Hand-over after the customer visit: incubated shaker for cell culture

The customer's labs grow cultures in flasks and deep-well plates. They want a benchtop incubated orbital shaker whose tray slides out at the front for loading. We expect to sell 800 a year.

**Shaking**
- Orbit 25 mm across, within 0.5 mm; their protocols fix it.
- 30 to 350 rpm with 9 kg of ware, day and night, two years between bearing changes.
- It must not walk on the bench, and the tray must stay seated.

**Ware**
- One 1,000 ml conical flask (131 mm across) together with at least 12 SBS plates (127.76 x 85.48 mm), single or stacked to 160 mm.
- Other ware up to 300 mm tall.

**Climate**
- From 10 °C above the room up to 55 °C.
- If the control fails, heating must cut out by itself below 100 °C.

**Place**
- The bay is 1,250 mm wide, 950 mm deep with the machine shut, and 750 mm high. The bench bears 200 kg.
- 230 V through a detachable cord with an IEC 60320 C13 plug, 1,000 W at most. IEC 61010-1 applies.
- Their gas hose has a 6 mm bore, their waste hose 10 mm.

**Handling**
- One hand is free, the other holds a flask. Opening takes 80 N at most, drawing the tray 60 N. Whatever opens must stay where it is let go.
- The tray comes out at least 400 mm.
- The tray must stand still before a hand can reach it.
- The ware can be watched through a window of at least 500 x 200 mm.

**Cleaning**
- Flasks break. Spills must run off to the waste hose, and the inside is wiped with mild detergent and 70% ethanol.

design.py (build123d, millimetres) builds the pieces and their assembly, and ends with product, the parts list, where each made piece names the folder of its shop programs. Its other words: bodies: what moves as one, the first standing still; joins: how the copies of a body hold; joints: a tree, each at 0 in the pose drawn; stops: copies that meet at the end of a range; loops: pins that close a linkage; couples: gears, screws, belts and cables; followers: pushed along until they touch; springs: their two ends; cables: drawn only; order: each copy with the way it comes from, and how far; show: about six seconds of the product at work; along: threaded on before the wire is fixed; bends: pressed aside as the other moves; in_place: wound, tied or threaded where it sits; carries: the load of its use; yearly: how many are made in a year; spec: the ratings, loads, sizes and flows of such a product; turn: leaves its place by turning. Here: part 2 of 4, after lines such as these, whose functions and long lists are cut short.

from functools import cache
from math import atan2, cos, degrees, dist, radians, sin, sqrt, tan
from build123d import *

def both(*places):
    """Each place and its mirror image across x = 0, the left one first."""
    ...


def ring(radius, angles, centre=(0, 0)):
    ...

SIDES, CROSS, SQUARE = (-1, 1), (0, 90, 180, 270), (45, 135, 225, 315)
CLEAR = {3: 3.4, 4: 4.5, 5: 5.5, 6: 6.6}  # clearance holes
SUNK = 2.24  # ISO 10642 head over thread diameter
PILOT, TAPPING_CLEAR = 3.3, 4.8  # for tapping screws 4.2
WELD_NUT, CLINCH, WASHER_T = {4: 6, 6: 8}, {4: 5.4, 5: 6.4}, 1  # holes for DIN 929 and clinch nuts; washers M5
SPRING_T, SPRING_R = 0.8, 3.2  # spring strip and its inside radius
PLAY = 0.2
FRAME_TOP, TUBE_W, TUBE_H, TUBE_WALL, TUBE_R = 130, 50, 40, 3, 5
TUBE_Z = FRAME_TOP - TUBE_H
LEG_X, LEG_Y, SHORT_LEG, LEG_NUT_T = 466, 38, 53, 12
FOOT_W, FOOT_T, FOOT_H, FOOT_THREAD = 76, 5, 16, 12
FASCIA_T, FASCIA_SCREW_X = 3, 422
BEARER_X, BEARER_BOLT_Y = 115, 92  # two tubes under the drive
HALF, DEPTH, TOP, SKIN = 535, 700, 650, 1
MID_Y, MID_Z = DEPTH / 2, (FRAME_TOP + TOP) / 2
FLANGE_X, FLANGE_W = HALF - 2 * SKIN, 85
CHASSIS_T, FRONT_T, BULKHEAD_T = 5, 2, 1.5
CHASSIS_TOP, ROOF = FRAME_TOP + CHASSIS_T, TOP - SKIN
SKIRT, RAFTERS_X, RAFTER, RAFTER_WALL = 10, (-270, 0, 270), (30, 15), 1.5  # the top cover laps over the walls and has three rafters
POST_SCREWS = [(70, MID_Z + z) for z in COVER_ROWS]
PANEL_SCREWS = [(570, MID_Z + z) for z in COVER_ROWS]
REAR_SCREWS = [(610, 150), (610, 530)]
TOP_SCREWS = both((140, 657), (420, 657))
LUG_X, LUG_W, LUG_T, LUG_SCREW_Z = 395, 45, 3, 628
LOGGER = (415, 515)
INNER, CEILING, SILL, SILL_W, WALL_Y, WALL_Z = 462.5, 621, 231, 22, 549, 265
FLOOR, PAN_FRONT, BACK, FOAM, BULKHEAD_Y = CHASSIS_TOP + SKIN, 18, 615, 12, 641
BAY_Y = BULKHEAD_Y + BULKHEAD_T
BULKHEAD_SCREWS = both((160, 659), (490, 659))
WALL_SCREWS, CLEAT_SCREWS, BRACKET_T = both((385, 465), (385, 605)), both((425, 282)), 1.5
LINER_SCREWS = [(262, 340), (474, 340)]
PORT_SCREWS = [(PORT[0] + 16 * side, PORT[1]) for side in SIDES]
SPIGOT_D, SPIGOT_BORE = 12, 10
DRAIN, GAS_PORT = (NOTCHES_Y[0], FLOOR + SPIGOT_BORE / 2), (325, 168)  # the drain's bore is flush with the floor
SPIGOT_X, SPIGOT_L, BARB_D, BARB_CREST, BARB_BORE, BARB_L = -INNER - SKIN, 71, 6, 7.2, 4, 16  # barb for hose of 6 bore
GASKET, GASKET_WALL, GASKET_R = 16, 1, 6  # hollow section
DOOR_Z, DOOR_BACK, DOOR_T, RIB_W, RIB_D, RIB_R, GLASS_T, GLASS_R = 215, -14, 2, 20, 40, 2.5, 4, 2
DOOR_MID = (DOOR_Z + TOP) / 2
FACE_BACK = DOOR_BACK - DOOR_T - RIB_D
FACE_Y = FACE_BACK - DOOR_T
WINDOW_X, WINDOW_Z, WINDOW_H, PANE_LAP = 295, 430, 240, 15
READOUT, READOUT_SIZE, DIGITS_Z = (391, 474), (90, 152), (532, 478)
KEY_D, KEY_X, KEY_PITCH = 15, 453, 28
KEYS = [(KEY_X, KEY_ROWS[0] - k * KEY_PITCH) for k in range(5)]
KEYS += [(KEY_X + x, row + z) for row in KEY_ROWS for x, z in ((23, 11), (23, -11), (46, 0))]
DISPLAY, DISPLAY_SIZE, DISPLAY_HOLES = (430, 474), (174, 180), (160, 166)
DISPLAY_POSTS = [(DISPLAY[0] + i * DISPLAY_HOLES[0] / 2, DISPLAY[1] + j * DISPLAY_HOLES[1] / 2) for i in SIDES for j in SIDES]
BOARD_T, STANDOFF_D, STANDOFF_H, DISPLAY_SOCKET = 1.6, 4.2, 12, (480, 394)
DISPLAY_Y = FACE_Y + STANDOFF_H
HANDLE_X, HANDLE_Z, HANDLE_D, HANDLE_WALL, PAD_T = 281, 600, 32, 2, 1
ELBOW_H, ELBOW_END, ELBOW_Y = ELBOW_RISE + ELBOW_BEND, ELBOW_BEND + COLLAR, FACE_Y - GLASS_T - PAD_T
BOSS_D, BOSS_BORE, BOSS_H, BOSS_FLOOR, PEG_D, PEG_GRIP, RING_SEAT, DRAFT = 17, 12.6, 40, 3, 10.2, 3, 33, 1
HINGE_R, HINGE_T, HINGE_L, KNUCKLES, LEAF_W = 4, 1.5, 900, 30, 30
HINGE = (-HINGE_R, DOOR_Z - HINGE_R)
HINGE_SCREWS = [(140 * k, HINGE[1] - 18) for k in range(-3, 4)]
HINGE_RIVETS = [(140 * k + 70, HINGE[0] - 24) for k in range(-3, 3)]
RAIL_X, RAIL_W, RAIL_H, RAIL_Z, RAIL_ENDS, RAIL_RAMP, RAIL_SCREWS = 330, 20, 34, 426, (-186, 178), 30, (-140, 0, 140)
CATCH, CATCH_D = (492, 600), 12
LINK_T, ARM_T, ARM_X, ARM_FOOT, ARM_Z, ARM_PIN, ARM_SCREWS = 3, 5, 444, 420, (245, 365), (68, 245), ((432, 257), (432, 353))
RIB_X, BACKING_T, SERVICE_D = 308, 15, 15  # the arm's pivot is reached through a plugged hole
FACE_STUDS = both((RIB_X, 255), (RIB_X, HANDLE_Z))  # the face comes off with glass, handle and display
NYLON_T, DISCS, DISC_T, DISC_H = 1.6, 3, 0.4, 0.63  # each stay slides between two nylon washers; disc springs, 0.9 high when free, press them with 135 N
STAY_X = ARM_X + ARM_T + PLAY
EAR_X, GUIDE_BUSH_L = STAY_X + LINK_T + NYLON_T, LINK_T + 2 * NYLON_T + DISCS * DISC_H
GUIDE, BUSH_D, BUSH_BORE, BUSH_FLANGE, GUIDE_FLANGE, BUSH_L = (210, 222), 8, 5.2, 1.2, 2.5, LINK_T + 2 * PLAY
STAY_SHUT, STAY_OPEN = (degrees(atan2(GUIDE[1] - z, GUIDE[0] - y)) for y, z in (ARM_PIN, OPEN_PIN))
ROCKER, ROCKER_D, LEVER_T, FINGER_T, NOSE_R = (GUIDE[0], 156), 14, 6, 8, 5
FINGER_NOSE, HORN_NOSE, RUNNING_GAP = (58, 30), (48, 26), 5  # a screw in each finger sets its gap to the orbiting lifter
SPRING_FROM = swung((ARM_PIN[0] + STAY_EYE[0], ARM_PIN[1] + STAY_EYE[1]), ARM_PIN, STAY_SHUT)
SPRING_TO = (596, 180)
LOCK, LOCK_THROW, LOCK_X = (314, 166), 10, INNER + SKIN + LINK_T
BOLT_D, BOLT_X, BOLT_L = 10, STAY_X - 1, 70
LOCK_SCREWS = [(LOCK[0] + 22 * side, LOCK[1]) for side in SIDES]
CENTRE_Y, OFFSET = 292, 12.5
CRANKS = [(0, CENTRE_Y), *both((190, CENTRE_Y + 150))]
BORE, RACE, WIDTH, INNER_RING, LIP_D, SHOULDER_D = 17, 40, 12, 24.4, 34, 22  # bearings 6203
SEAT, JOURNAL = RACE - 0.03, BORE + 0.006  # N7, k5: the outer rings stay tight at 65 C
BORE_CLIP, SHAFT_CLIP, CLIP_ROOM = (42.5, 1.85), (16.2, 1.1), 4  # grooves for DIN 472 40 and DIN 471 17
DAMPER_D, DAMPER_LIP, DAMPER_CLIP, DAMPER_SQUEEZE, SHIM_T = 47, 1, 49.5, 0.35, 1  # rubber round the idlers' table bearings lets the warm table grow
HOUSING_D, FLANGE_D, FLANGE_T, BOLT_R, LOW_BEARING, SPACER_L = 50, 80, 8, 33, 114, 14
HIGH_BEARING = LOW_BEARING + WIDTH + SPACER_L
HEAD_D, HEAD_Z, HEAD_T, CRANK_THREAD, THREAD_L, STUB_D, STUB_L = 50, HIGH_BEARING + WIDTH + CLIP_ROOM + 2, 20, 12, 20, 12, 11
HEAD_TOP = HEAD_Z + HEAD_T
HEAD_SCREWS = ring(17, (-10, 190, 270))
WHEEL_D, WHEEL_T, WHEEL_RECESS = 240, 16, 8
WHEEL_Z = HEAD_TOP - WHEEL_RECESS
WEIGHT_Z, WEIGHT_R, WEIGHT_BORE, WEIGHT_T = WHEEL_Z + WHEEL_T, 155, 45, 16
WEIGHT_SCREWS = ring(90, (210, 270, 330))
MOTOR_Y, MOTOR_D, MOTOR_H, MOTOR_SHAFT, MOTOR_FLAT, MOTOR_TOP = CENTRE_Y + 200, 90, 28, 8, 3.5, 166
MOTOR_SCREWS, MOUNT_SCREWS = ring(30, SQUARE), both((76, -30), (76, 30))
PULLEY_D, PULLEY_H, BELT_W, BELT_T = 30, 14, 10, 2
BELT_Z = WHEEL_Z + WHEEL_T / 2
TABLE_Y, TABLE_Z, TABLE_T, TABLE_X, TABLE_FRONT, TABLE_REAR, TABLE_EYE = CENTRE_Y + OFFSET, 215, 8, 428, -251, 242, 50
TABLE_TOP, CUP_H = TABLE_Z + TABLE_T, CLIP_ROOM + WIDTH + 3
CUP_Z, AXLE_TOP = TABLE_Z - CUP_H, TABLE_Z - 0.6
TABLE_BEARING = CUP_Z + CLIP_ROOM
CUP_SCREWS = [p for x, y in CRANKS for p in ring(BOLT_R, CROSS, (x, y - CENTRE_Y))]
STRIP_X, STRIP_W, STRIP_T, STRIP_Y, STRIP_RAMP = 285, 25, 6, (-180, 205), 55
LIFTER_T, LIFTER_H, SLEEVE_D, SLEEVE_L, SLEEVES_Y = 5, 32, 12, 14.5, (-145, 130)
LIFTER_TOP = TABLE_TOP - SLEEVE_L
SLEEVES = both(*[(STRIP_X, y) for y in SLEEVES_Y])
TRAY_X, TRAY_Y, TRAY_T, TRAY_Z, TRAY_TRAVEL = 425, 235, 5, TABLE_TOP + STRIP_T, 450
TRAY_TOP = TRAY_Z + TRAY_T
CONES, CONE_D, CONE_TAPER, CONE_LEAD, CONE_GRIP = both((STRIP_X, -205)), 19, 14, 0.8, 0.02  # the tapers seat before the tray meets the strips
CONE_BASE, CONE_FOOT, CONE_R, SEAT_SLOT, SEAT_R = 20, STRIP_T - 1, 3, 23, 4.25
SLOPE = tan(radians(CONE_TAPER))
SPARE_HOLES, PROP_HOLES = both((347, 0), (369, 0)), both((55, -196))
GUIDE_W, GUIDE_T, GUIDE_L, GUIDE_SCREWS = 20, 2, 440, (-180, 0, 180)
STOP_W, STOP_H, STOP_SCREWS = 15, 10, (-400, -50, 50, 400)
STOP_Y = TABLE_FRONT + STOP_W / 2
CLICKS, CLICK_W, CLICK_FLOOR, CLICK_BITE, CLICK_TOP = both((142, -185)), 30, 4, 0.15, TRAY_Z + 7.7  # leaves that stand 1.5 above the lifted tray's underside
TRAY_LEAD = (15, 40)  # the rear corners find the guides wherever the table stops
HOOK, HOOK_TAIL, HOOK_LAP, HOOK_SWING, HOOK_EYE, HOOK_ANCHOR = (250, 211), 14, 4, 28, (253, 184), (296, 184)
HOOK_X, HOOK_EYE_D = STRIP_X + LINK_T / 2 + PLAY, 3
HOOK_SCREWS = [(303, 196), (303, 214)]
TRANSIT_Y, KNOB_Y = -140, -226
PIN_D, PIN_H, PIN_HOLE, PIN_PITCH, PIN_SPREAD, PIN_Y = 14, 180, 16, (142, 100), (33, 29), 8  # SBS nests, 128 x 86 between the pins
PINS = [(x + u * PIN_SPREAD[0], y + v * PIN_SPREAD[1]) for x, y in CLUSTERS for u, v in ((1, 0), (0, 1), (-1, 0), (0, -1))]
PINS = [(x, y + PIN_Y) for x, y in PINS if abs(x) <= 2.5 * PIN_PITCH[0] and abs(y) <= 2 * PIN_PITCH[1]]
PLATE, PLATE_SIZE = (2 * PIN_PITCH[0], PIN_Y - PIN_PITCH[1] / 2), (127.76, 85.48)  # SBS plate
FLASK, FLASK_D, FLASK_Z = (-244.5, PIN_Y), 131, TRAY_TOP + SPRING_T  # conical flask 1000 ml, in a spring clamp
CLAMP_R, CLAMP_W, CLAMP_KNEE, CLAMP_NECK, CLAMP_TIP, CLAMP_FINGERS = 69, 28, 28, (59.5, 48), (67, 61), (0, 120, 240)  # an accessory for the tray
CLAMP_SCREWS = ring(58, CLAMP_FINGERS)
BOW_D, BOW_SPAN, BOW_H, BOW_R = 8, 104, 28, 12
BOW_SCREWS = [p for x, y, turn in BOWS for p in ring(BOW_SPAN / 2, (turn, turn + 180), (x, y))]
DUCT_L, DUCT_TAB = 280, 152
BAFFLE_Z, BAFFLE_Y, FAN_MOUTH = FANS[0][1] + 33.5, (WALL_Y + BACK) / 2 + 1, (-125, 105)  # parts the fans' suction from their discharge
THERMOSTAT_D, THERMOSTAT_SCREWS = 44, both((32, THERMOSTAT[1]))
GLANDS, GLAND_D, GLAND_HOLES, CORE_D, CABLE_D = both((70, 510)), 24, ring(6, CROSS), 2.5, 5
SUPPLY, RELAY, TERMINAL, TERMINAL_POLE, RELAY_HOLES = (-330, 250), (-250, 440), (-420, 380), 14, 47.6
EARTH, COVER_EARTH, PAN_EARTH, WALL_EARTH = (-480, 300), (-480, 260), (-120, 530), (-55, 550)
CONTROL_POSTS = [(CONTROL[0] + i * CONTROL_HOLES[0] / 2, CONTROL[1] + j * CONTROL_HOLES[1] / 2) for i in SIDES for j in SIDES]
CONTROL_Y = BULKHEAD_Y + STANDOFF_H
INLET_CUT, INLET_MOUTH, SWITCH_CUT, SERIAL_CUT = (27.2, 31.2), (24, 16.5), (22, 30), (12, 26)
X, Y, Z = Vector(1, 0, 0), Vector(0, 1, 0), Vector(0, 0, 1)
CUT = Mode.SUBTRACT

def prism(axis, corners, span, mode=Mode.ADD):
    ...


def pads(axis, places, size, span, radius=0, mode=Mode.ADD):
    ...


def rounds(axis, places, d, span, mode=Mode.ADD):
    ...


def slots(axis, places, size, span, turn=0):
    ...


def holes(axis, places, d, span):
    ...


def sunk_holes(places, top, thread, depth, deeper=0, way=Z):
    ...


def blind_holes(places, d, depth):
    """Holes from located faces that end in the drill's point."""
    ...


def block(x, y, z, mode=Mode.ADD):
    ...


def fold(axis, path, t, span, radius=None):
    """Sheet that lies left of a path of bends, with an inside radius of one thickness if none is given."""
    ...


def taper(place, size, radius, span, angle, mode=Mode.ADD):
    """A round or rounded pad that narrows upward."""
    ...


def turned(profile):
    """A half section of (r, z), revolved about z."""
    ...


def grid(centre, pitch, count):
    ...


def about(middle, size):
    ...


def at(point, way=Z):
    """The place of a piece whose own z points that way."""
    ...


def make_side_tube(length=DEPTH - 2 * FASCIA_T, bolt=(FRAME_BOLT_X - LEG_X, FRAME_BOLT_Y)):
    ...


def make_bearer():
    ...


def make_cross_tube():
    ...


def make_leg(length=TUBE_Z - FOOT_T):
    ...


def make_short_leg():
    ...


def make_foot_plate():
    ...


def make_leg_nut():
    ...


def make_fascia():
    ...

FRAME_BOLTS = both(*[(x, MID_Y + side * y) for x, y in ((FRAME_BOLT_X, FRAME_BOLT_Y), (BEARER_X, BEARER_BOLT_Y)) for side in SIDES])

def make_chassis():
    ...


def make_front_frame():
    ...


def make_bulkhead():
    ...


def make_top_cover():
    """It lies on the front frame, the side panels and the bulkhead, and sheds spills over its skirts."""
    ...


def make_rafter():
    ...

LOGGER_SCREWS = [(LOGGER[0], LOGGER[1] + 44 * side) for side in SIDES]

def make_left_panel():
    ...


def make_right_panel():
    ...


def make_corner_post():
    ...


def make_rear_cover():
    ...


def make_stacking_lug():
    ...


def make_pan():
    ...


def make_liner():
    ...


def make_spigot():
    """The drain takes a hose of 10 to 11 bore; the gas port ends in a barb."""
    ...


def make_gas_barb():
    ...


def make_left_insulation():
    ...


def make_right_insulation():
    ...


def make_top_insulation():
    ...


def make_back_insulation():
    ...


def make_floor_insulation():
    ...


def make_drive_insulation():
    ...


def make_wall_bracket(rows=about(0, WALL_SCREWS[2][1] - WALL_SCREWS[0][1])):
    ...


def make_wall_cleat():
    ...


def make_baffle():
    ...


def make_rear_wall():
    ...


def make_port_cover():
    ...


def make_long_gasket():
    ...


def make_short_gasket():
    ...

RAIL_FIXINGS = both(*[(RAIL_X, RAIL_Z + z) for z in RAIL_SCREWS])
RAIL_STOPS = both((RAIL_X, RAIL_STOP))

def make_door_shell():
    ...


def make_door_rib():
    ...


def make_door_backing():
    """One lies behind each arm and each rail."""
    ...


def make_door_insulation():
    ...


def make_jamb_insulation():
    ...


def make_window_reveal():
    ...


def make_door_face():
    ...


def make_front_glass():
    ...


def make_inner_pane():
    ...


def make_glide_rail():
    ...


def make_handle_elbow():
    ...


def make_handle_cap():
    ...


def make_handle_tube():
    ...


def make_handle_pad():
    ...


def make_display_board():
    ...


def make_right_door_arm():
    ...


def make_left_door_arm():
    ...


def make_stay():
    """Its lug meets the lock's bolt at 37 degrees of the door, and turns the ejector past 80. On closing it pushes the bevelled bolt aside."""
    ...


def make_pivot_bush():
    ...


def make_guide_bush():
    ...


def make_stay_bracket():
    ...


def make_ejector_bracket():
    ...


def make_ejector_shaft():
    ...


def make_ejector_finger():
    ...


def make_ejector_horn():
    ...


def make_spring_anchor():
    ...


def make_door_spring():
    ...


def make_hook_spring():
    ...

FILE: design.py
# Drive
def make_bearing_housing():
    """Warmed, it takes its bearings and circlip from below. Its flange is bedded on the pan in sealant."""
    with BuildPart() as p:
        r, low, lip, flange = HOUSING_D / 2, LOW_BEARING - CLIP_ROOM, HIGH_BEARING + WIDTH, FLOOR + FLANGE_T
        add(turned([(r, low), (r, FLOOR), (FLANGE_D / 2, FLOOR), (FLANGE_D / 2, flange), (r, flange), (r, lip + CLIP_ROOM), (LIP_D / 2, lip + CLIP_ROOM),
                    (LIP_D / 2, lip), (SEAT / 2, lip), (SEAT / 2, low + 1), (SEAT / 2 + 0.4, low)]))
        holes(Z, [(0, 0)], BORE_CLIP[0], (LOW_BEARING - BORE_CLIP[1], LOW_BEARING))
        holes(Z, ring(BOLT_R, SQUARE), CLEAR[5], (FLOOR, flange))
    return p.part


def make_crankshaft():
    with BuildPart() as p:
        tip, seat, shoulder, r = LOW_BEARING - THREAD_L, LOW_BEARING + 0.5, HIGH_BEARING + WIDTH, CRANK_THREAD / 2
        add(turned([(0, tip), (r - 1, tip), (r, tip + 1), (r, seat), (JOURNAL / 2 - 0.4, seat), (JOURNAL / 2, seat + 1), (JOURNAL / 2, shoulder),
                    (SHOULDER_D / 2, shoulder), (SHOULDER_D / 2, HEAD_Z), (HEAD_D / 2, HEAD_Z), (HEAD_D / 2, HEAD_TOP), (0, HEAD_TOP)]))
        blind_holes([Pos(0, OFFSET, HEAD_TOP)], STUB_D, STUB_L + 2)
        blind_holes([Pos(x, y, HEAD_TOP) for x, y in HEAD_SCREWS], 5, 13)
    return p.part


def make_bearing_spacer():
    return turned([(BORE / 2 + 0.1, 0), (SHOULDER_D / 2, 0), (SHOULDER_D / 2, SPACER_L), (BORE / 2 + 0.1, SPACER_L)])


def make_throw_axle():
    with BuildPart() as p:
        r, low, groove = STUB_D / 2 + 0.02, HEAD_TOP - STUB_L, TABLE_BEARING + WIDTH
        add(turned([(0, low), (r - 0.5, low), (r, low + 1), (r, HEAD_TOP), (SHOULDER_D / 2, HEAD_TOP), (SHOULDER_D / 2, TABLE_BEARING),
                    (JOURNAL / 2, TABLE_BEARING), (JOURNAL / 2, AXLE_TOP - 0.3), (JOURNAL / 2 - 0.3, AXLE_TOP), (0, AXLE_TOP)]))
        add(Pos(0, 0, groove) * washer(SHAFT_CLIP[0], SHOULDER_D, SHAFT_CLIP[1]), mode=CUT)
    return p.part


def make_bearing_cup(seat=SEAT, groove=BORE_CLIP[0], lip=TABLE_BEARING + WIDTH, clip=TABLE_BEARING):
    with BuildPart() as p:
        low = clip - CLIP_ROOM
        add(turned([(seat / 2, low + 1), (seat / 2 + 0.4, low), (FLANGE_D / 2, low), (FLANGE_D / 2, TABLE_Z), (LIP_D / 2, TABLE_Z), (LIP_D / 2, lip), (seat / 2, lip)]))
        holes(Z, [(0, 0)], groove, (clip - BORE_CLIP[1], clip))
        holes(Z, ring(BOLT_R, CROSS), 5, (low, TABLE_Z))
    return p.part


def make_idler_cup():
    return make_bearing_cup(DAMPER_D, DAMPER_CLIP, TABLE_BEARING + WIDTH + DAMPER_LIP, TABLE_BEARING - SHIM_T)


def make_idler_damper():
    bore, r, top = (RACE - DAMPER_SQUEEZE) / 2, (DAMPER_D + DAMPER_SQUEEZE) / 2, WIDTH + DAMPER_LIP
    return turned([(bore, 0), (r, 0), (r, top), (LIP_D / 2, top), (LIP_D / 2, WIDTH), (bore, WIDTH)])


def make_flywheel():
    with BuildPart() as p:
        r, span = WHEEL_D / 2, (WHEEL_Z, WEIGHT_Z)
        add(turned([(0, HEAD_TOP), (HEAD_D / 2 + 0.025, HEAD_TOP), (HEAD_D / 2 + 0.025, WHEEL_Z), (r - 1, WHEEL_Z), (r, WHEEL_Z + 1),
                    (r, WEIGHT_Z - 1), (r - 1, WEIGHT_Z), (0, WEIGHT_Z)]))
        holes(Z, [(0, OFFSET)], SHOULDER_D + 0.5, span)
        holes(Z, HEAD_SCREWS, CLEAR[5], span)
        holes(Z, WEIGHT_SCREWS, 6, span)
    return p.part


def make_counterweight():
    with BuildPart() as p:
        span = (WEIGHT_Z, WEIGHT_Z + WEIGHT_T)
        rounds(Z, [(0, 0)], 2 * WEIGHT_R, span)
        holes(Z, [(0, 0)], 2 * WEIGHT_BORE, span)
        block(about(0, 2 * WEIGHT_R), (0, WEIGHT_R), span, CUT)
        holes(Z, WEIGHT_SCREWS, CLEAR[6], span)
        holes(Z, [(0, TRANSIT_Y + OFFSET)], 6, span)  # takes the star knob for transport
    return p.part


def make_motor_mount():
    with BuildPart() as p:
        x, foot, top = MOTOR_D / 2 + 12, MOUNT_SCREWS[1][0] + 12, MOTOR_TOP
        fold(Y, [(-foot, FLOOR), (-x, FLOOR), (-x, top), (x, top), (x, FLOOR), (foot, FLOOR)], LINK_T, about(0, MOTOR_D))
        holes(Z, [(0, 0)], 20, (top, top + LINK_T))
        holes(Z, MOTOR_SCREWS, CLEAR[4], (top, top + LINK_T))
        slots(Z, MOUNT_SCREWS, (16, CLEAR[5]), (FLOOR, top), 90)
    return p.part


def make_motor_pulley():
    with BuildPart() as p:
        r, bore, z, track = PULLEY_D / 2, MOTOR_SHAFT / 2, PULLEY_H / 2, BELT_W / 2 + 0.5
        add(turned([(bore, -z), (r + 2, -z), (r + 2, -track), (r, -track), (r, track), (r + 2, track), (r + 2, z), (bore, z)]))
        holes(Y, [(0, 0)], 4, (0, r))
    return p.part


# Table and tray
GUIDE_SCREW_X = TABLE_X - GUIDE_W / 2 - 2
GUIDE_SECTION = [(TABLE_X - u, v) for u, v in ((0, 0), (0, GUIDE_W), (GUIDE_T, GUIDE_W), (GUIDE_T, GUIDE_T), (GUIDE_W, GUIDE_T), (GUIDE_W, 0))]


def make_table():
    with BuildPart() as p:
        span = (TABLE_Z, TABLE_TOP)
        pads(Z, [(0, (TABLE_FRONT + TABLE_REAR) / 2)], (2 * TABLE_X, TABLE_REAR - TABLE_FRONT), span, 3)
        pads(Z, both((HOOK_X, TABLE_REAR)), (11, 28), span, 2, CUT)
        holes(Z, [(0, 0)], TABLE_EYE, span)
        holes(Z, SLEEVES, SLEEVE_D + PLAY, span)
        holes(Z, [(0, TRANSIT_Y)], CLEAR[6], span)
        holes(Z, PROP_HOLES, 10, span)
        holes(Z, CONES, 5, span)
        holes(Z, both(*[(GUIDE_SCREW_X, y) for y in GUIDE_SCREWS]) + [(x, STOP_Y) for x in STOP_SCREWS] + CLICKS, 4, span)
        sunk_holes(CUP_SCREWS + both(*HOOK_SCREWS) + SPARE_HOLES, TABLE_TOP, 5, TABLE_T)
    return p.part


def make_tray_guide():
    with BuildPart() as p:
        prism(Y, GUIDE_SECTION, about(0, GUIDE_L))
        holes(Z, [(GUIDE_SCREW_X, y) for y in GUIDE_SCREWS], CLEAR[4], (0, GUIDE_T))
    return p.part


def make_front_stop():
    with BuildPart() as p:
        block((-TRAY_X, TRAY_X), about(0, STOP_W), (0, STOP_H))
        sunk_holes([(x, 0) for x in STOP_SCREWS], STOP_H, 4, STOP_H)
        pads(Z, [(x, 0) for x, y in CLICKS], (CLICK_W + 1, STOP_W), (CLICK_FLOOR, STOP_H), mode=CUT)
    return p.part


def make_click_spring():
    """The tray rides up its ramp and clicks in behind it, 1 mm from home; it presses on the seated tray's edge."""
    with BuildPart() as p:
        y, ramp, screw = CLICK_BITE - TRAY_Y - SPRING_T, radians(35), CLICKS[0][1]
        apex = CLICK_TOP - SPRING_T + SPRING_R * ((1 + sin(ramp)) / cos(ramp) - 1)
        path = [(y - 13, apex - 13 * tan(ramp)), (y, apex), (y, TABLE_TOP + 3), (screw - 8, TABLE_TOP), (screw + 8, TABLE_TOP)]
        fold(X, path, SPRING_T, about(0, CLICK_W), SPRING_R)
        holes(Z, [(0, screw)], CLEAR[4], (TABLE_TOP, TRAY_Z))
    return p.part


CONE_TOP = STRIP_T + TRAY_T
CONE_PROFILE = [(CONE_D / 2 + CONE_GRIP + (STRIP_T - z) * SLOPE, z) for z in (CONE_FOOT, CONE_TOP - CONE_LEAD)]  # half width, height


def make_tray_cone():
    with BuildPart() as p:
        add(turned([(0, 0), (CONE_BASE / 2 + 2, 0), (CONE_BASE / 2 + 2, CONE_FOOT), *CONE_PROFILE, (CONE_PROFILE[1][0] - CONE_LEAD, CONE_TOP), (0, CONE_TOP)]))
        sunk_holes([(0, 0)], CONE_TOP, 5, CONE_TOP)
    return p.part


def make_square_cone():
    """It bears on the two long flanks of the tray's slot."""
    with BuildPart() as p:
        pads(Z, [(0, 0)], (CONE_BASE, CONE_BASE), (0, CONE_FOOT))
        for (half, z), top, angle in zip(CONE_PROFILE, (CONE_TOP - CONE_LEAD, CONE_TOP), (CONE_TAPER, 45)):
            taper((0, 0), (2 * half, 2 * half), half - CONE_D / 2 + CONE_R, (z, top), angle)
        sunk_holes([(0, 0)], CONE_TOP, 5, CONE_TOP)
    return p.part


def make_lifter():
    """A flange stiffens each leg, from the front past the rear sleeve."""
    with BuildPart() as p:
        x, r, span = STRIP_X, 1.5 * LIFTER_T, (LIFTER_TOP - LIFTER_T, LIFTER_TOP)
        front, rear, tip, flat = -215, 180, HOOK[0] - 8.5, STRIP_X + 18
        half = [(flat, front), (flat, rear), (x + 1, rear, 3), (x + 1, tip, 1), (x - 22, tip, 3), (x - 22, front + 25, 5)]
        prism(Z, half + [(-u, *rest) for u, *rest in half[::-1]], span)
        fold(Y, [(flat + r + LIFTER_T, LIFTER_TOP - LIFTER_H), (flat + r + LIFTER_T, LIFTER_TOP), (x, LIFTER_TOP)], LIFTER_T, (front, rear), r)
        mirror(about=Plane.YZ)
        holes(Z, SLEEVES, 5, span)
    return p.part


def make_lifter_sleeve():
    return turned([(CLEAR[5] / 2, 0), (SLEEVE_D / 2, 0), (SLEEVE_D / 2, SLEEVE_L), (CLEAR[5] / 2, SLEEVE_L)])


def make_glide_strip():
    with BuildPart() as p:
        (front, rear), ramp = STRIP_Y, STRIP_T / 2 * tan(radians(STRIP_RAMP))  # leads the tray back on
        prism(X, [(front - ramp, 0), (rear, 0), (rear, STRIP_T), (front + ramp, STRIP_T)], about(0, STRIP_W))
        sunk_holes([(0, y) for y in SLEEVES_Y], STRIP_T, 5, STRIP_T, 0.5)
    return p.part


def make_tray_hook():
    with BuildPart() as p:
        (y, z), (ey, ez), span, bump = HOOK, HOOK_EYE, about(0, LINK_T), HOOK[1] - LIFTER_TOP
        tail = y - HOOK_TAIL
        nose = [(y + 7.5, z + 6, 7), (y - 2, TRAY_TOP + 7, 4), (TRAY_Y - HOOK_LAP, TRAY_TOP + 4, 1), (TRAY_Y - HOOK_LAP, TRAY_TOP), (TRAY_Y + 4, TRAY_TOP, 1.5)]
        arm = [(y - 6, z + 7, 2), (tail, z + bump + 2), (tail, z + 1), (y - 7, z + 1, 0.5), (y - 7, z - 4, 3), (y - 3, z - 8, 2)]
        eye = [(ey - 8, ez - 4, 3), (ey, ez - 4, 1), (ey, ez + 6, 3), (y + 7.5, z - 5, 7)]
        prism(X, nose + arm + eye, span)
        rounds(X, [(tail, z)], 2 * bump, span)
        holes(X, [HOOK], BUSH_D + PLAY, span)
        holes(X, [(ey - 3.5, ez)], HOOK_EYE_D, span)
    return p.part


def make_right_hook_bracket():
    """Its upright edge is the tray's rear stop."""
    with BuildPart() as p:
        (y, z), (ay, az), span, root = HOOK, HOOK_ANCHOR, (HOOK_X, HOOK_X + LINK_T), TABLE_Z - 12
        ends = (HOOK_SCREWS[0][1] - 8, HOOK_SCREWS[1][1] + 8)
        fold(Y, [(HOOK_SCREWS[0][0] + 9, TABLE_Z), (HOOK_X, TABLE_Z), (HOOK_X, root)], LINK_T, ends)
        stop = [(TRAY_Y + 0.5, root, 3), (TRAY_Y + 0.5, TRAY_TOP + 10, 2), (y, TRAY_TOP + 10, 4), (y + 12, z + 3, 5), (ay + 8, z - 5, 5)]
        anchor = [(ay + 8, az - 4, 2), (ay, az - 4, 1), (ay, root - 9, 3), (ends[0], root - 9, 3)]
        prism(X, [(ends[0], root), *stop, *anchor], span)
        holes(X, [HOOK], 5, span)
        holes(X, [(ay + 3.5, az)], HOOK_EYE_D, span)
        holes(Z, HOOK_SCREWS, CLEAR[5], (root, TABLE_Z))
    return p.part


def make_left_hook_bracket():
    return mirror(make_right_hook_bracket(), Plane.YZ)


def make_tray():
    with BuildPart() as p:
        span = (TRAY_Z, TRAY_TOP)
        half = [(TRAY_X, -TRAY_Y, 5), (TRAY_X, TRAY_Y - TRAY_LEAD[1], 20), (TRAY_X - TRAY_LEAD[0], TRAY_Y, 5)]
        prism(Z, half + [(-u, v, r) for u, v, r in half[::-1]], span)
        taper(CONES[0], CONE_D, 0, span, CONE_TAPER, CUT)
        taper(CONES[1], (SEAT_SLOT, CONE_D), SEAT_R, span, CONE_TAPER, CUT)
        holes(Z, [(FLASK[0] + x, FLASK[1] + y) for x, y in CLAMP_SCREWS], 4, span)
        holes(Z, [(0, KNOB_Y)], 6, span)
        sunk_holes(PINS, TRAY_Z, 5, TRAY_T, way=-Z)
        sunk_holes(BOW_SCREWS, TRAY_Z, 4, TRAY_T, way=-Z)
    return p.part


def make_tray_pin():
    with BuildPart() as p:
        r = PIN_D / 2
        add(turned([(0, 0), (r, 0), (r, PIN_H, r - 1), (0, PIN_H)]))
        blind_holes([at((0, 0, 0), -Z)], 5, PIN_HOLE)
    return p.part


def make_tray_bow():
    with BuildPart() as p:
        x = BOW_SPAN / 2
        with BuildLine(Plane.XZ):
            FilletPolyline((-x, 0), (-x, BOW_H), (x, BOW_H), (x, 0), radius=BOW_R)
        with BuildSketch(), Locations((-x, 0)):
            Circle(BOW_D / 2)
        sweep()
        blind_holes([at((side * x, 0, 0), -Z) for side in SIDES], 4, 11)
    return p.part


def make_flask_clamp():
    """Three fingers press on the flask's cone and hold it down; they spread to pass its belly."""
    with BuildPart() as finger:
        fold(Y, [(0, 0), (CLAMP_R, 0), (CLAMP_R, CLAMP_KNEE), CLAMP_NECK, CLAMP_TIP], SPRING_T, about(0, CLAMP_W), SPRING_R)
    with BuildPart() as p:
        rounds(Z, [(0, 0)], 100, (0, SPRING_T))
        add([Rot(0, 0, turn) * finger.part for turn in CLAMP_FINGERS])
        holes(Z, CLAMP_SCREWS, CLEAR[4], (0, SPRING_T))
    return p.part


# Bought parts
def screw(d, length, head, top):
    with BuildPart() as p:
        add(turned([(0, -length), (d / 2 - 0.5, -length), (d / 2, 0.5 - length), *head, (0, top)]))
        with BuildSketch(Plane.XY.offset(top)):
            RegularPolygon(0.36 * d, 6)
        extrude(amount=-0.4 * d, mode=CUT)
    return p.part


@cache
def cap_screw(d, length):
    r = {5: 4.25, 6: 5}[d]
    return screw(d, length, [(d / 2, 0), (r, 0), (r, d, 0.4)], d)


@cache
def button_screw(d, length):
    r, h = {3: 2.85, 4: 3.8, 5: 4.75, 6: 5.25}[d], 0.55 * d
    return screw(d, length, [(d / 2, 0), (r, 0), (r, 0.2 * h), (0.75 * r, 0.7 * h), (0.42 * d, h)], h)


@cache
def sunk_screw(d, length):
    return screw(d, length, [(d / 2, (1 - SUNK) * d / 2), (SUNK * d / 2, 0)], 0)


def make_tapping_screw():
    with BuildPart() as p:
        add(turned([(0, -9.5), (0.4, -9.5), (2.1, -6.1), (2.1, 0), (4, 0), (4, 3.5, 2), (0, 3.5)]))
        for size in ((4, 0.9), (0.9, 4)):
            pads(Z, [(0, 0)], size, (2, 3.5), mode=CUT)
    return p.part


def washer(bore, d, t):
    return turned([(bore / 2, 0), (d / 2, 0), (d / 2, t), (bore / 2, t)])


def circlip(bore, d, t):
    with BuildPart() as p:
        add(washer(bore, d, t))
        block((0, d), about(0, bore / 6), (0, t), CUT)
    return p.part


def nut(d, flats, h, collar=0):
    with BuildPart() as p:
        with BuildSketch():
            RegularPolygon(flats / 2, 6, major_radius=False)
        extrude(amount=h)
        rounds(Z, [(0, 0)], 0.9 * flats, (0, h + collar))
        holes(Z, [(0, 0)], d, (0, h + collar))
    return p.part


def weld_nut(d, flats, h):
    return nut(d, flats, h) + Pos(0, 0, -0.6) * washer(d, WELD_NUT[d] - 0.1, 0.6)


def clinch_nut(d, shank, body, h):
    return turned([(d / 2, -0.9), (shank / 2, -0.9), (shank / 2, 0), (body / 2, 0), (body / 2, h), (d / 2, h)])


def stud(d, length):
    return turned([(0, 0), (d / 2, 0), (d / 2, length), (0, length)])


def make_dome_nut():
    return nut(5, 8, 4, 2) + turned([(0, 6), (3.6, 6), (3.6, 10, 3.4), (0, 10)])


def make_disc_spring():
    return turned([(4.1, DISC_H / 2 - DISC_T), (8, -DISC_H / 2), (8, DISC_T - DISC_H / 2), (4.1, DISC_H / 2)])


def grommet(d, length, bore):
    r, b = d / 2, bore / 2
    return turned([(b, -2), (r + 2, -2), (r + 2, 0), (r, 0), (r, length), (r + 1, length), (r, length + 2), (b, length + 2)])


def duct_grommet(cable, length=BAY_Y - BACK):
    """One tight hole for each cable."""
    with BuildPart() as p:
        add(grommet(GLAND_D + 0.8, length, 0))
        holes(Z, GLAND_HOLES, cable, (-2, length + 2))
    return p.part


def make_hinge_leaf(moving):
    with BuildPart() as p:
        (y, z), pitch, span = HINGE, HINGE_L / KNUCKLES, about(0, HINGE_L)
        if moving:
            block(span, (y - LEAF_W - 2, y), (DOOR_Z - HINGE_T, DOOR_Z))
            holes(Z, HINGE_RIVETS, 4.1, (z, DOOR_Z))
        else:
            block(span, (-HINGE_T, 0), (z - LEAF_W + 2, z))
            holes(Y, HINGE_SCREWS, CLEAR[4], (y, 0))
        rounds(X, [HINGE], 2 * HINGE_R, span)
        gaps = [(span[0] + (k + 0.5) * pitch, z) for k in range(moving, KNUCKLES, 2)]
        pads(Y, gaps, (pitch + PLAY, 2 * HINGE_R + 3), (y - HINGE_R - 1.5, 0), mode=CUT)
        rounds(X, [HINGE], 4 + 0.1 * moving, span, CUT if moving else Mode.ADD)
    return p.part


def make_belt():
    with BuildPart() as p:
        apart = MOTOR_Y - CENTRE_Y
        flare = degrees(atan2(sqrt(apart**2 - ((WHEEL_D - PULLEY_D) / 2) ** 2), (WHEEL_D - PULLEY_D) / 2))
        with BuildSketch():
            for more, mode in ((BELT_T, Mode.ADD), (0, CUT)):
                big, small = WHEEL_D / 2 + more, PULLEY_D / 2 + more
                with BuildLine():
                    wheel = ThreePointArc(*ring(big, (90 + flare, 270, 90 - flare)))
                    pulley = ThreePointArc(*ring(small, (90 - flare, 90, 90 + flare), (0, apart)))
                    Line(wheel @ 1, pulley @ 0)
                    Line(pulley @ 1, wheel @ 0)
                make_face(mode=mode)
        extrude(amount=BELT_W / 2, both=True)
    return p.part


def make_motor():
    with BuildPart() as p:
        rounds(Z, [(0, 0)], MOTOR_D, (MOTOR_TOP - MOTOR_H, MOTOR_TOP))
        holes(Z, [(0, 0)], MOTOR_SHAFT + 0.1, (MOTOR_TOP - 20, MOTOR_TOP))
        holes(Z, MOTOR_SCREWS, 4, (MOTOR_TOP - 8, MOTOR_TOP))
    return p.part


def make_motor_shaft():
    with BuildPart() as p:
        top = BELT_Z + PULLEY_H / 2
        rounds(Z, [(0, 0)], MOTOR_SHAFT, (MOTOR_TOP - 19.9, top))
        block(about(0, MOTOR_SHAFT), (MOTOR_FLAT, MOTOR_SHAFT), (top - PULLEY_H + 2, top), CUT)
    return p.part


def unit(size, reach):
    pads(Z, [(0, 0)], size[:2], (0, size[2]), 2)
    pads(Z, [(0, 0)], (2 * reach + 14, 20), (0, 2), 2)
    holes(Z, both((reach, 0)), TAPPING_CLEAR, (0, 2))


def make_unit(size, reach):
    with BuildPart() as p:
        unit(size, reach)
    return p.part


def make_relay():
    with BuildPart() as p:
        pads(Z, [(0, 0)], (58, 45), (0, 28), 2)
        pads(Z, both((29, 0)), (21, 11), (2, 28), 3, CUT)
        holes(Z, both((RELAY_HOLES / 2, 0)), TAPPING_CLEAR, (0, 2))
    return p.part


def make_terminal_bar():
    with BuildPart() as p:
        pads(Z, [(0, 0)], (14, 30), about(14, 8))
    return p.part


def make_terminal_block():
    with BuildPart() as p:
        unit((50, 30, 25), 32)
        add([Pos(side * TERMINAL_POLE, 0) * make_terminal_bar() for side in SIDES], mode=CUT)
    return p.part


def make_fan():
    with BuildPart() as p:
        unit((DUCT_L, 66, 60), DUCT_TAB)
        block(FAN_MOUTH, (-30, 33), (3, 60), CUT)
        rounds(X, [(0, 31)], 50, FAN_MOUTH)
    return p.part


def make_heater():
    with BuildPart() as p:
        unit((DUCT_L, 20, 4), DUCT_TAB)
        pads(Z, both((DUCT_L / 2 - 8, 0)), (16, 20), (0, 42))
        rounds(X, [(0, 32)], 10, about(0, DUCT_L))
        pads(Z, grid((0, 0), (12, 0), (20, 1)), (1, 40), (14, 50))
    return p.part


def make_probe(d):
    with BuildPart() as p:
        pads(Z, [(0, 5)], (14, 26), (0, 2), 2)
        holes(Z, [(0, 0)], TAPPING_CLEAR, (0, 2))
        rounds(Z, [(0, 12)], d, (0, 45))
    return p.part


def make_thermostat():
    with BuildPart() as p:
        pads(Z, [(0, 0)], (76, 46), (-4, 0), 3)
        pads(Z, [(0, 0)], (44, 38), (-36, 0), 3)
        holes(Z, both((THERMOSTAT_SCREWS[1][0], 0)), 4, (-4, 0))
        holes(Z, [(0, 0)], 6.1, (-15, 0))
    return p.part


def make_thermostat_knob():
    with BuildPart() as p:
        r = THERMOSTAT_D / 2
        add(turned([(0, -14.9), (3, -14.9), (3, 0.2), (r, 0.2), (r, 5), (r - 5, 7), (r - 6, 17, 1.5), (0, 17)]))
    return p.part


def make_lock():
    with BuildPart() as p:
        pads(Z, [(0, 0)], (60, 34), (0, 8), 3)
        pads(Z, [(0, 0)], (32, 32), (0, 48), 3)
        holes(Z, [(0, 0)], BOLT_D + 0.1, (0, 45))
        holes(Z, [(0, 0)], 4.2, (45, 48))
        holes(Z, [(y - LOCK[0], 0) for y, z in LOCK_SCREWS], 4, (0, 8))
    return p.part


def make_lock_bolt():
    """Its bevel faces the door; the release cord is tied to its tail."""
    with BuildPart() as p:
        r = BOLT_D / 2
        add(turned([(0, 0), (r, 0), (r, 50), (2, 50), (2, BOLT_L), (0, BOLT_L)]))
        prism(Y, [(r - 2, 0), (-r - 1, 8), (-r - 1, 0)], about(0, BOLT_D), CUT)
    return p.part


def make_panel_part(cut, depth, pocket, pocket_depth, t=BULKHEAD_T):
    """A snap-in part: its bezel lies on z = 0 and its barbs catch behind the panel."""
    with BuildPart() as p:
        y = cut[1] / 2
        pads(Z, [(0, 0)], (cut[0] + 4, cut[1] + 4), (0, 2.5), 1.5)
        pads(Z, [(0, 0)], (cut[0] - 0.1, cut[1] - 0.1), (-depth, 0))
        prism(X, [(-y + 1, -6), (y - 1, -6), (y + 0.4, -t), (-y - 0.4, -t)], (-3, 3))
        pads(Z, [(0, 0)], pocket, (2.5 - pocket_depth, 2.5), 2, CUT)
    return p.part


def make_rocker():
    with BuildPart() as p:
        prism(X, [(-11, -4), (11, -4), (11, 3.5), (0, 4), (-11, 7.5)], about(0, 15.8))
    return p.part


def make_cord_plug():
    with BuildPart() as p:
        pads(Z, [(0, 0)], INLET_MOUTH, (-14.5, 3), 2)  # IEC 60320 C13
        pads(Z, [(0, 0)], (28, 21), (3, 24), 4)
        add(turned([(0, 24), (9, 24), (5, 48), (0, 48)]))
    return p.part


def make_logger_cradle():
    with BuildPart() as p:
        pads(Z, [(0, 0)], (84, 104), (0, 5), 30)
        holes(Z, [(0, z - LOGGER[1]) for y, z in LOGGER_SCREWS], TAPPING_CLEAR, (0, 5))
        pads(Z, [(0, -4)], (56, 70), (0, 27), 5)
        pads(Z, [(0, 6)], (50, 74), (5, 27), 3, CUT)
        block((-30, -20), (-28, 31), (8, 27), CUT)
    return p.part


def make_logger():
    with BuildPart() as p:
        pads(Z, [(0, 1)], (50, 64), (5, 28), 3)
    return p.part


def make_readout():
    with BuildPart() as p:
        pads(Z, [(0, 0)], (50, 19), (0, 8))
    return p.part


def make_spigot_cap(d=SPIGOT_D, depth=6):
    r, rim = 0.97 * d / 2, SPIGOT_D / 2 + 3
    return turned([(r, -depth), (rim, -depth), (rim, 3, 2), (0, 3), (0, 0), (r, 0)])


def make_star_knob():
    with BuildPart() as p:
        add(turned([(0, -30), (3, -30), (3, 0), (7, 0), (8, 7), (18, 9), (18, 17, 2.5), (0, 17)]))
        holes(Z, ring(21, range(0, 360, 45)), 10, (0, 17))
    return p.part


def make_microplate():
    with BuildPart() as p:
        pads(Z, [(0, 0)], PLATE_SIZE, (0, 7.62), 3)
        pads(Z, [(0, 0)], (124, 82), (0, 44), 2)
        pads(Z, grid((0, 0), (18, 18), (6, 4)), (17, 17), (3, 44), mode=CUT)
    return p.part


def make_flask():
    r = FLASK_D / 2
    return turned([(0, 0), (r + 7.3, 0, 22), (21, 175, 20), (21, 220), (19, 220), (19, 175, 22), (r + 4.6, 2, 20), (0, 2)])


if __name__ == "__main__":
    table = Pos(0, TABLE_Y, 0)
    flip = {-1: Rot(0, 0, 180), 1: Rot(0, 0, 0)}
    legs = both((LEG_X, LEG_Y), (LEG_X, DEPTH - LEG_Y))
    cranks = [Pos(x, y) for x, y in CRANKS]
    axles = [Pos(x, y + OFFSET) for x, y in CRANKS]
    handle = [at((side * HANDLE_X, ELBOW_Y, HANDLE_Z), -Y) * flip[-side] for side in SIDES]
    middle = (SILL + CEILING) / 2
    side_tube, cross_tube, leg, foot_plate, post, lug = make_side_tube(), make_cross_tube(), make_leg(), make_foot_plate(), make_corner_post(), make_stacking_lug()
    wall_bracket, long_gasket, short_gasket, anchor = make_wall_bracket(), make_long_gasket(), make_short_gasket(), make_spring_anchor()
    rib, backing, reveal, rail = make_door_rib(), make_door_backing(), make_window_reveal(), make_glide_rail()
    elbow, cap, pad = make_handle_elbow(), make_handle_cap(), make_handle_pad()
    stay, bush, stay_bracket, ejector_bracket = make_stay(), make_pivot_bush(), make_stay_bracket(), make_ejector_bracket()
    shaft, finger, horn, door_spring = make_ejector_shaft(), make_ejector_finger(), make_ejector_horn(), make_door_spring()
    housing, crankshaft, spacer, axle = make_bearing_housing(), make_crankshaft(), make_bearing_spacer(), make_throw_axle()
    guide, sleeve, strip, hook, hook_spring = make_tray_guide(), make_lifter_sleeve(), make_glide_strip(), make_tray_hook(), make_hook_spring()
    pin, bow, tapping, fan, heater = make_tray_pin(), make_tray_bow(), make_tapping_screw(), make_fan(), make_heater()
    inner_ring, outer_ring = washer(BORE, INNER_RING, WIDTH), washer(INNER_RING + 0.1, RACE, WIDTH)
    sideways = lambda x, y, z, way: [at((side * x, y, z), X * side * way) for side in SIDES]
    hook_pivots, guides = sideways(HOOK_X, TABLE_Y + HOOK[0], HOOK[1], -1), sideways(EAR_X, *GUIDE, -1)
    pivots = sideways(ARM_X + ARM_T, *ARM_PIN, 1) + hook_pivots
    outside = lambda places, x: [at((side * x, y, z), X * side) for y, z in places for side in SIDES]
    upright = lambda places, z: [Pos(x, y, z) for x, y in places]
    facing = lambda places, y, way: [at((x, y, z), way) for x, z in places]
    on_left = lambda place, x=-FLANGE_X - SKIN: Plane((x, *place), x_dir=-Y, z_dir=-X).location
    fingers, lugs = both((STRIP_X, ROCKER[0] + FINGER_NOSE[0])), both((LUG_X, LUG_SCREW_Z))

    earths = [(at((x, y, z), way), t) for (x, z), y, way, t in ((EARTH, BULKHEAD_Y, Y, BULKHEAD_T), (COVER_EARTH, DEPTH, -Y, SKIN), (PAN_EARTH, BACK + SKIN, -Y, SKIN), (WALL_EARTH, WALL_Y, Y, SKIN))]
    plain_washer = washer(5.3, 10, WASHER_T)
    spring_way = Vector(0, *SPRING_TO) - Vector(0, *SPRING_FROM)

    assembly = Compound(children=[
        *[Pos(side * LEG_X, MID_Y, TUBE_Z + TUBE_H / 2) * flip[side] * side_tube for side in SIDES],  # Side tube
        *[Pos(0, MID_Y + side * (MID_Y - FASCIA_T - TUBE_W / 2), TUBE_Z + TUBE_H / 2) * flip[-side] * cross_tube for side in SIDES],  # Cross tube
        *[Pos(side * BEARER_X, MID_Y, TUBE_Z + TUBE_H / 2) * make_bearer() for side in SIDES],  # Bearer
        *[place * leg for place in upright(legs[1:], TUBE_Z)],  # Leg
        *[place * foot_plate for place in upright(legs[1:], 0)],  # Foot plate
        Pos(*legs[0], TUBE_Z) * make_short_leg(),  # Short leg
        Pos(*legs[0], TUBE_Z - SHORT_LEG) * make_leg_nut(),  # Leg nut
        Pos(*legs[0]) * turned([(0, 0), (FOOT_W / 2, 0), (FOOT_W / 2, FOOT_H - 4, 5), (12, FOOT_H), (6, FOOT_H), (6, 60), (0, 60)]),  # Levelling foot
        at((*legs[0], TUBE_Z - SHORT_LEG - LEG_NUT_T), -Z) * nut(FOOT_THREAD, 18, 6),  # Foot lock nut
        *[place * weld_nut(6, 11, 5) for place in facing(both((FASCIA_SCREW_X, TUBE_Z + TUBE_H / 2)), FASCIA_T + TUBE_WALL, Y)],  # Fascia nut
        Pos(0, 0, TUBE_Z + TUBE_H / 2) * make_fascia(),  # Fascia
        *[place * button_screw(6, 12) for place in facing(both((FASCIA_SCREW_X, TUBE_Z + TUBE_H / 2)), 0, -Y)],  # Fascia screw
        *[place * plain_washer for place in upright(FRAME_BOLTS, FRAME_TOP - TUBE_WALL - WASHER_T)],  # Frame washer
        *[at((x, y, FRAME_TOP - TUBE_WALL - WASHER_T), -Z) * cap_screw(5, 8) for x, y in FRAME_BOLTS],  # Frame bolt
        make_chassis(),  # Chassis
        make_front_frame(),  # Front frame
        make_bulkhead(),  # Bulkhead
        *[place * button_screw(4, 6) for place in upright(BULKHEAD_SCREWS, CHASSIS_TOP + BULKHEAD_T)],  # Bulkhead screw
        make_top_cover(),  # Top cover
        *[Pos(x, 0, ROOF - RAFTER[1] / 2) * make_rafter() for x in RAFTERS_X],  # Rafter
        make_left_panel(),  # Left panel
        make_right_panel(),  # Right panel
        *[Pos(0, 0, MID_Z) * Rot(0, turn, 0) * post for turn in (0, 180)],  # Corner post
        make_rear_cover(),  # Rear cover
        *[Pos(side * LUG_X, 0) * lug for side in SIDES],  # Stacking lug
        *[place * tapping for place in outside(POST_SCREWS, HALF) + outside(PANEL_SCREWS + REAR_SCREWS, HALF - SKIN)],  # Side screw
        *[place * tapping for place in upright(TOP_SCREWS, ROOF + SKIN)],  # Top screw
        *[place * clinch_nut(5, CLINCH[5], 8.7, 2) for place in facing(lugs, DEPTH - SKIN, -Y)],  # Lug nut
        *[place * plain_washer for place in facing(lugs, DEPTH, Y)],  # Lug washer
        *[place * button_screw(5, 10) for place in facing(lugs, DEPTH + WASHER_T + LUG_T, Y)],  # Lug screw
        make_pan(),  # Pan
        make_liner(),  # Liner
        *[place * clinch_nut(4, CLINCH[4], 7.9, 2) for place in outside(LINER_SCREWS, INNER + SKIN)],  # Liner nut
        *[place * button_screw(4, 6) for y, z in LINER_SCREWS for place in sideways(INNER, y, z, -1)],  # Liner screw
        *[at((SPIGOT_X, *place), -X) * make_spigot() for place in (DRAIN, GAS_PORT)],  # Spigot
        at((SPIGOT_X - SPIGOT_L, *GAS_PORT), -X) * make_gas_barb(),  # Gas barb
        at((SPIGOT_X - SPIGOT_L, *DRAIN), -X) * make_spigot_cap(),  # Drain cap
        at((SPIGOT_X - SPIGOT_L - BARB_L, *GAS_PORT), -X) * make_spigot_cap(BARB_CREST, 12),  # Gas port cap
        Pos(-INNER - SKIN - FOAM, 0) * make_left_insulation(),  # Left insulation
        Pos(INNER + SKIN, 0) * make_right_insulation(),  # Right insulation
        make_top_insulation(),  # Top insulation
        make_back_insulation(),  # Back insulation
        *[Pos(0, MID_Y, FRAME_TOP - FOAM / 2) * Rot(0, turn, 0) * make_floor_insulation() for turn in (180, 0)],  # Floor insulation
        Pos(0, MID_Y, FRAME_TOP - FOAM / 2) * make_drive_insulation(),  # Drive insulation
        *[Pos(x, 0, (z + WALL_SCREWS[2][1]) / 2) * Rot(0, 180 * (x < 0), 0) * wall_bracket for x, z in WALL_SCREWS[:2]],  # Wall bracket
        *[Pos(x, 0, z) * Rot(0, 180 * (x < 0), 0) * make_wall_cleat() for x, z in CLEAT_SCREWS],  # Wall cleat
        make_baffle(),  # Baffle
        make_rear_wall(),  # Rear wall
        make_port_cover(),  # Port cover
        *[place * tapping for place in facing(WALL_SCREWS + CLEAT_SCREWS, WALL_Y, -Y) + facing(PORT_SCREWS, WALL_Y - SKIN, -Y)],  # Wall screw
        *[Pos(0, -GASKET / 2, middle) * Rot(0, turn, 0) * Pos(0, 0, CEILING - middle + GASKET / 2) * long_gasket for turn in (0, 180)],  # Long gasket
        *[Pos(0, -GASKET / 2, middle) * Rot(0, turn, 0) * Pos(0, 0, INNER + GASKET / 2) * short_gasket for turn in (-90, 90)],  # Short gasket
        make_hinge_leaf(0),  # Hinge frame leaf
        make_hinge_leaf(1),  # Hinge door leaf
        *[place * button_screw(4, 8) for place in facing(HINGE_SCREWS, -HINGE_T, -Y)],  # Hinge screw
        *[place * weld_nut(4, 9, 3.5) for place in facing(HINGE_SCREWS, FRONT_T, Y)],  # Hinge nut
        *[place * turned([(0, -5.9), (3.5, -5.9, 2.3), (3.5, -3.5), (2, -3.5), (2, 0), (3.5, 0), (3.5, 2.4, 2.3), (0, 2.4)]) for place in upright(HINGE_RIVETS, DOOR_Z + DOOR_T)],  # Hinge rivet
        make_door_shell(),  # Door shell
        *[Pos(side * RIB_X, FACE_BACK + RIB_D / 2, DOOR_MID) * rib for side in SIDES],  # Door rib
        *[Pos(x, y) * backing for x, y in both((ARM_SCREWS[0][0], DOOR_BACK - DOOR_T), (RAIL_X, DOOR_BACK - DOOR_T))],  # Door backing
        *[Pos(0, 0, WINDOW_Z) * Rot(0, turn, 0) * reveal for turn in (0, 180)],  # Window reveal
        make_door_face(),  # Door face
        *[place * stud(5, 50) for place in facing(FACE_STUDS, FACE_Y, Y)],  # Face stud
        *[place * plain_washer for place in facing(FACE_STUDS, DOOR_BACK, Y)],  # Face washer
        *[place * make_dome_nut() for place in facing(FACE_STUDS, DOOR_BACK + WASHER_T, Y)],  # Face nut
        *[place * make_door_insulation() for place in facing([(0, WINDOW_Z + side * (WINDOW_H / 2 + 47)) for side in SIDES], DOOR_BACK - DOOR_T - FOAM / 2, Y)],  # Door insulation
        *[place * make_jamb_insulation() for place in facing(both(((RAIL_X + ARM_SCREWS[0][0]) / 2, DOOR_MID)), DOOR_BACK - DOOR_T - FOAM / 2, Y)],  # Jamb insulation
        at((0, FACE_Y, DOOR_MID), -Y) * make_front_glass(),  # Front glass
        at((0, DOOR_BACK, WINDOW_Z), Y) * make_inner_pane(),  # Inner pane
        *[place * rail for place in facing(both((RAIL_X, RAIL_Z)), DOOR_BACK, Y)],  # Glide rail
        *[place * sunk_screw(5, 45) for place in facing(RAIL_FIXINGS, DOOR_BACK + RAIL_H - 0.5, Y)],  # Rail screw
        *[place * cap_screw(5, 45) for place in facing(RAIL_STOPS, DOOR_BACK + RAIL_H, Y)],  # Rail stop
        *[place * Pos(0, 0, -PAD_T) * pad for place in handle],  # Handle pad
        *[place * elbow for place in handle],  # Handle elbow
        *[place * cap for place in handle],  # Handle cap
        *[place * Pos(0, 0, RING_SEAT + 0.75) * Torus(5.75, 0.75) for place in handle],  # Cap ring
        Pos(0, ELBOW_Y - ELBOW_H, HANDLE_Z) * make_handle_tube(),  # Handle tube
        *[place * Pos(0, 0, BOSS_FLOOR) * cap_screw(6, 16) for place in handle],  # Handle bolt
        *[place * clinch_nut(6, 8.7, 11, 4) for place in facing(both((HANDLE_X, HANDLE_Z)), FACE_BACK, Y)],  # Handle nut
        *[place * turned([(0, -8), (2, -8), (2, 0), (CATCH_D / 2, 0), (CATCH_D / 2, -DOOR_BACK), (0, -DOOR_BACK)]) for place in facing(both(CATCH), DOOR_BACK, Y)],  # Catch magnet
        *[place * nut(4, 7, 3.2) for place in facing(both(CATCH), DOOR_BACK - DOOR_T, -Y)],  # Magnet nut
        at((DISPLAY[0], DISPLAY_Y + BOARD_T, DISPLAY[1]), -Y) * make_display_board(),  # Display board
        *[place * washer(3, STANDOFF_D, STANDOFF_H) for place in facing(DISPLAY_POSTS, FACE_Y, Y) + facing(CONTROL_POSTS, BULKHEAD_Y, Y)],  # Standoff
        *[place * button_screw(3, 6) for place in facing(DISPLAY_POSTS, DISPLAY_Y + BOARD_T, Y) + facing(CONTROL_POSTS, CONTROL_Y + BOARD_T, Y)],  # Board screw
        *[place * make_readout() for place in facing([(READOUT[0], z) for z in DIGITS_Z], DISPLAY_Y, -Y)],  # LED readout
        *[place * turned([(0, 0), (KEY_D / 2, 0), (KEY_D / 2, STANDOFF_H), (0, STANDOFF_H)]) for place in facing(KEYS, DISPLAY_Y, -Y)],  # Touch pad
        make_left_door_arm(),  # Left door arm
        make_right_door_arm(),  # Right door arm
        *[place * button_screw(5, 16) for place in facing(both(*ARM_SCREWS), DOOR_BACK + ARM_T, Y)],  # Arm screw
        *[Pos(side * (STAY_X + LINK_T / 2), *ARM_PIN) * Rot(STAY_SHUT, 0, 0) * stay for side in SIDES],  # Stay
        *[place * bush for place in pivots],  # Pivot bush
        *[place * Pos(0, 0, BUSH_L + BUSH_FLANGE) * button_screw(5, 10) for place in pivots],  # Pivot screw
        *[place * Pos(0, 0, -LINK_T - 2.5) * nut(5, 8, 2.5) for place in hook_pivots],  # Pivot nut
        *[place * make_guide_bush() for place in guides],  # Guide bush
        *[place * Pos(0, 0, z) * washer(8.4, 20, NYLON_T) for z in (0, NYLON_T + LINK_T) for place in guides],  # Friction washer
        *[place * Pos(0, 0, GUIDE_BUSH_L - (DISCS - k - 0.5) * DISC_H) * Rot(180 * k, 0, 0) * make_disc_spring() for k in range(DISCS) for place in guides],  # Disc spring
        *[place * Pos(0, 0, GUIDE_BUSH_L + GUIDE_FLANGE) * sunk_screw(5, 16) for place in guides],  # Stay screw
        *[at((side * (STAY_X + LINK_T / 2), *SPRING_FROM), spring_way) * door_spring for side in SIDES],  # Door spring
        *[Pos(side * (STAY_X + LINK_T / 2), 0, SPRING_TO[1]) * Rot(0, 180 * (side < 0), 0) * anchor for side in SIDES],  # Spring anchor
        *[Pos(0, GUIDE[0]) * flip[side] * stay_bracket for side in SIDES],  # Stay bracket
        *[Pos(0, GUIDE[0]) * flip[side] * ejector_bracket for side in SIDES],  # Ejector bracket
        *[Pos(0, *ROCKER) * flip[side] * shaft for side in SIDES],  # Ejector shaft
        *[Pos(side * STRIP_X, *ROCKER) * finger for side in SIDES],  # Ejector finger
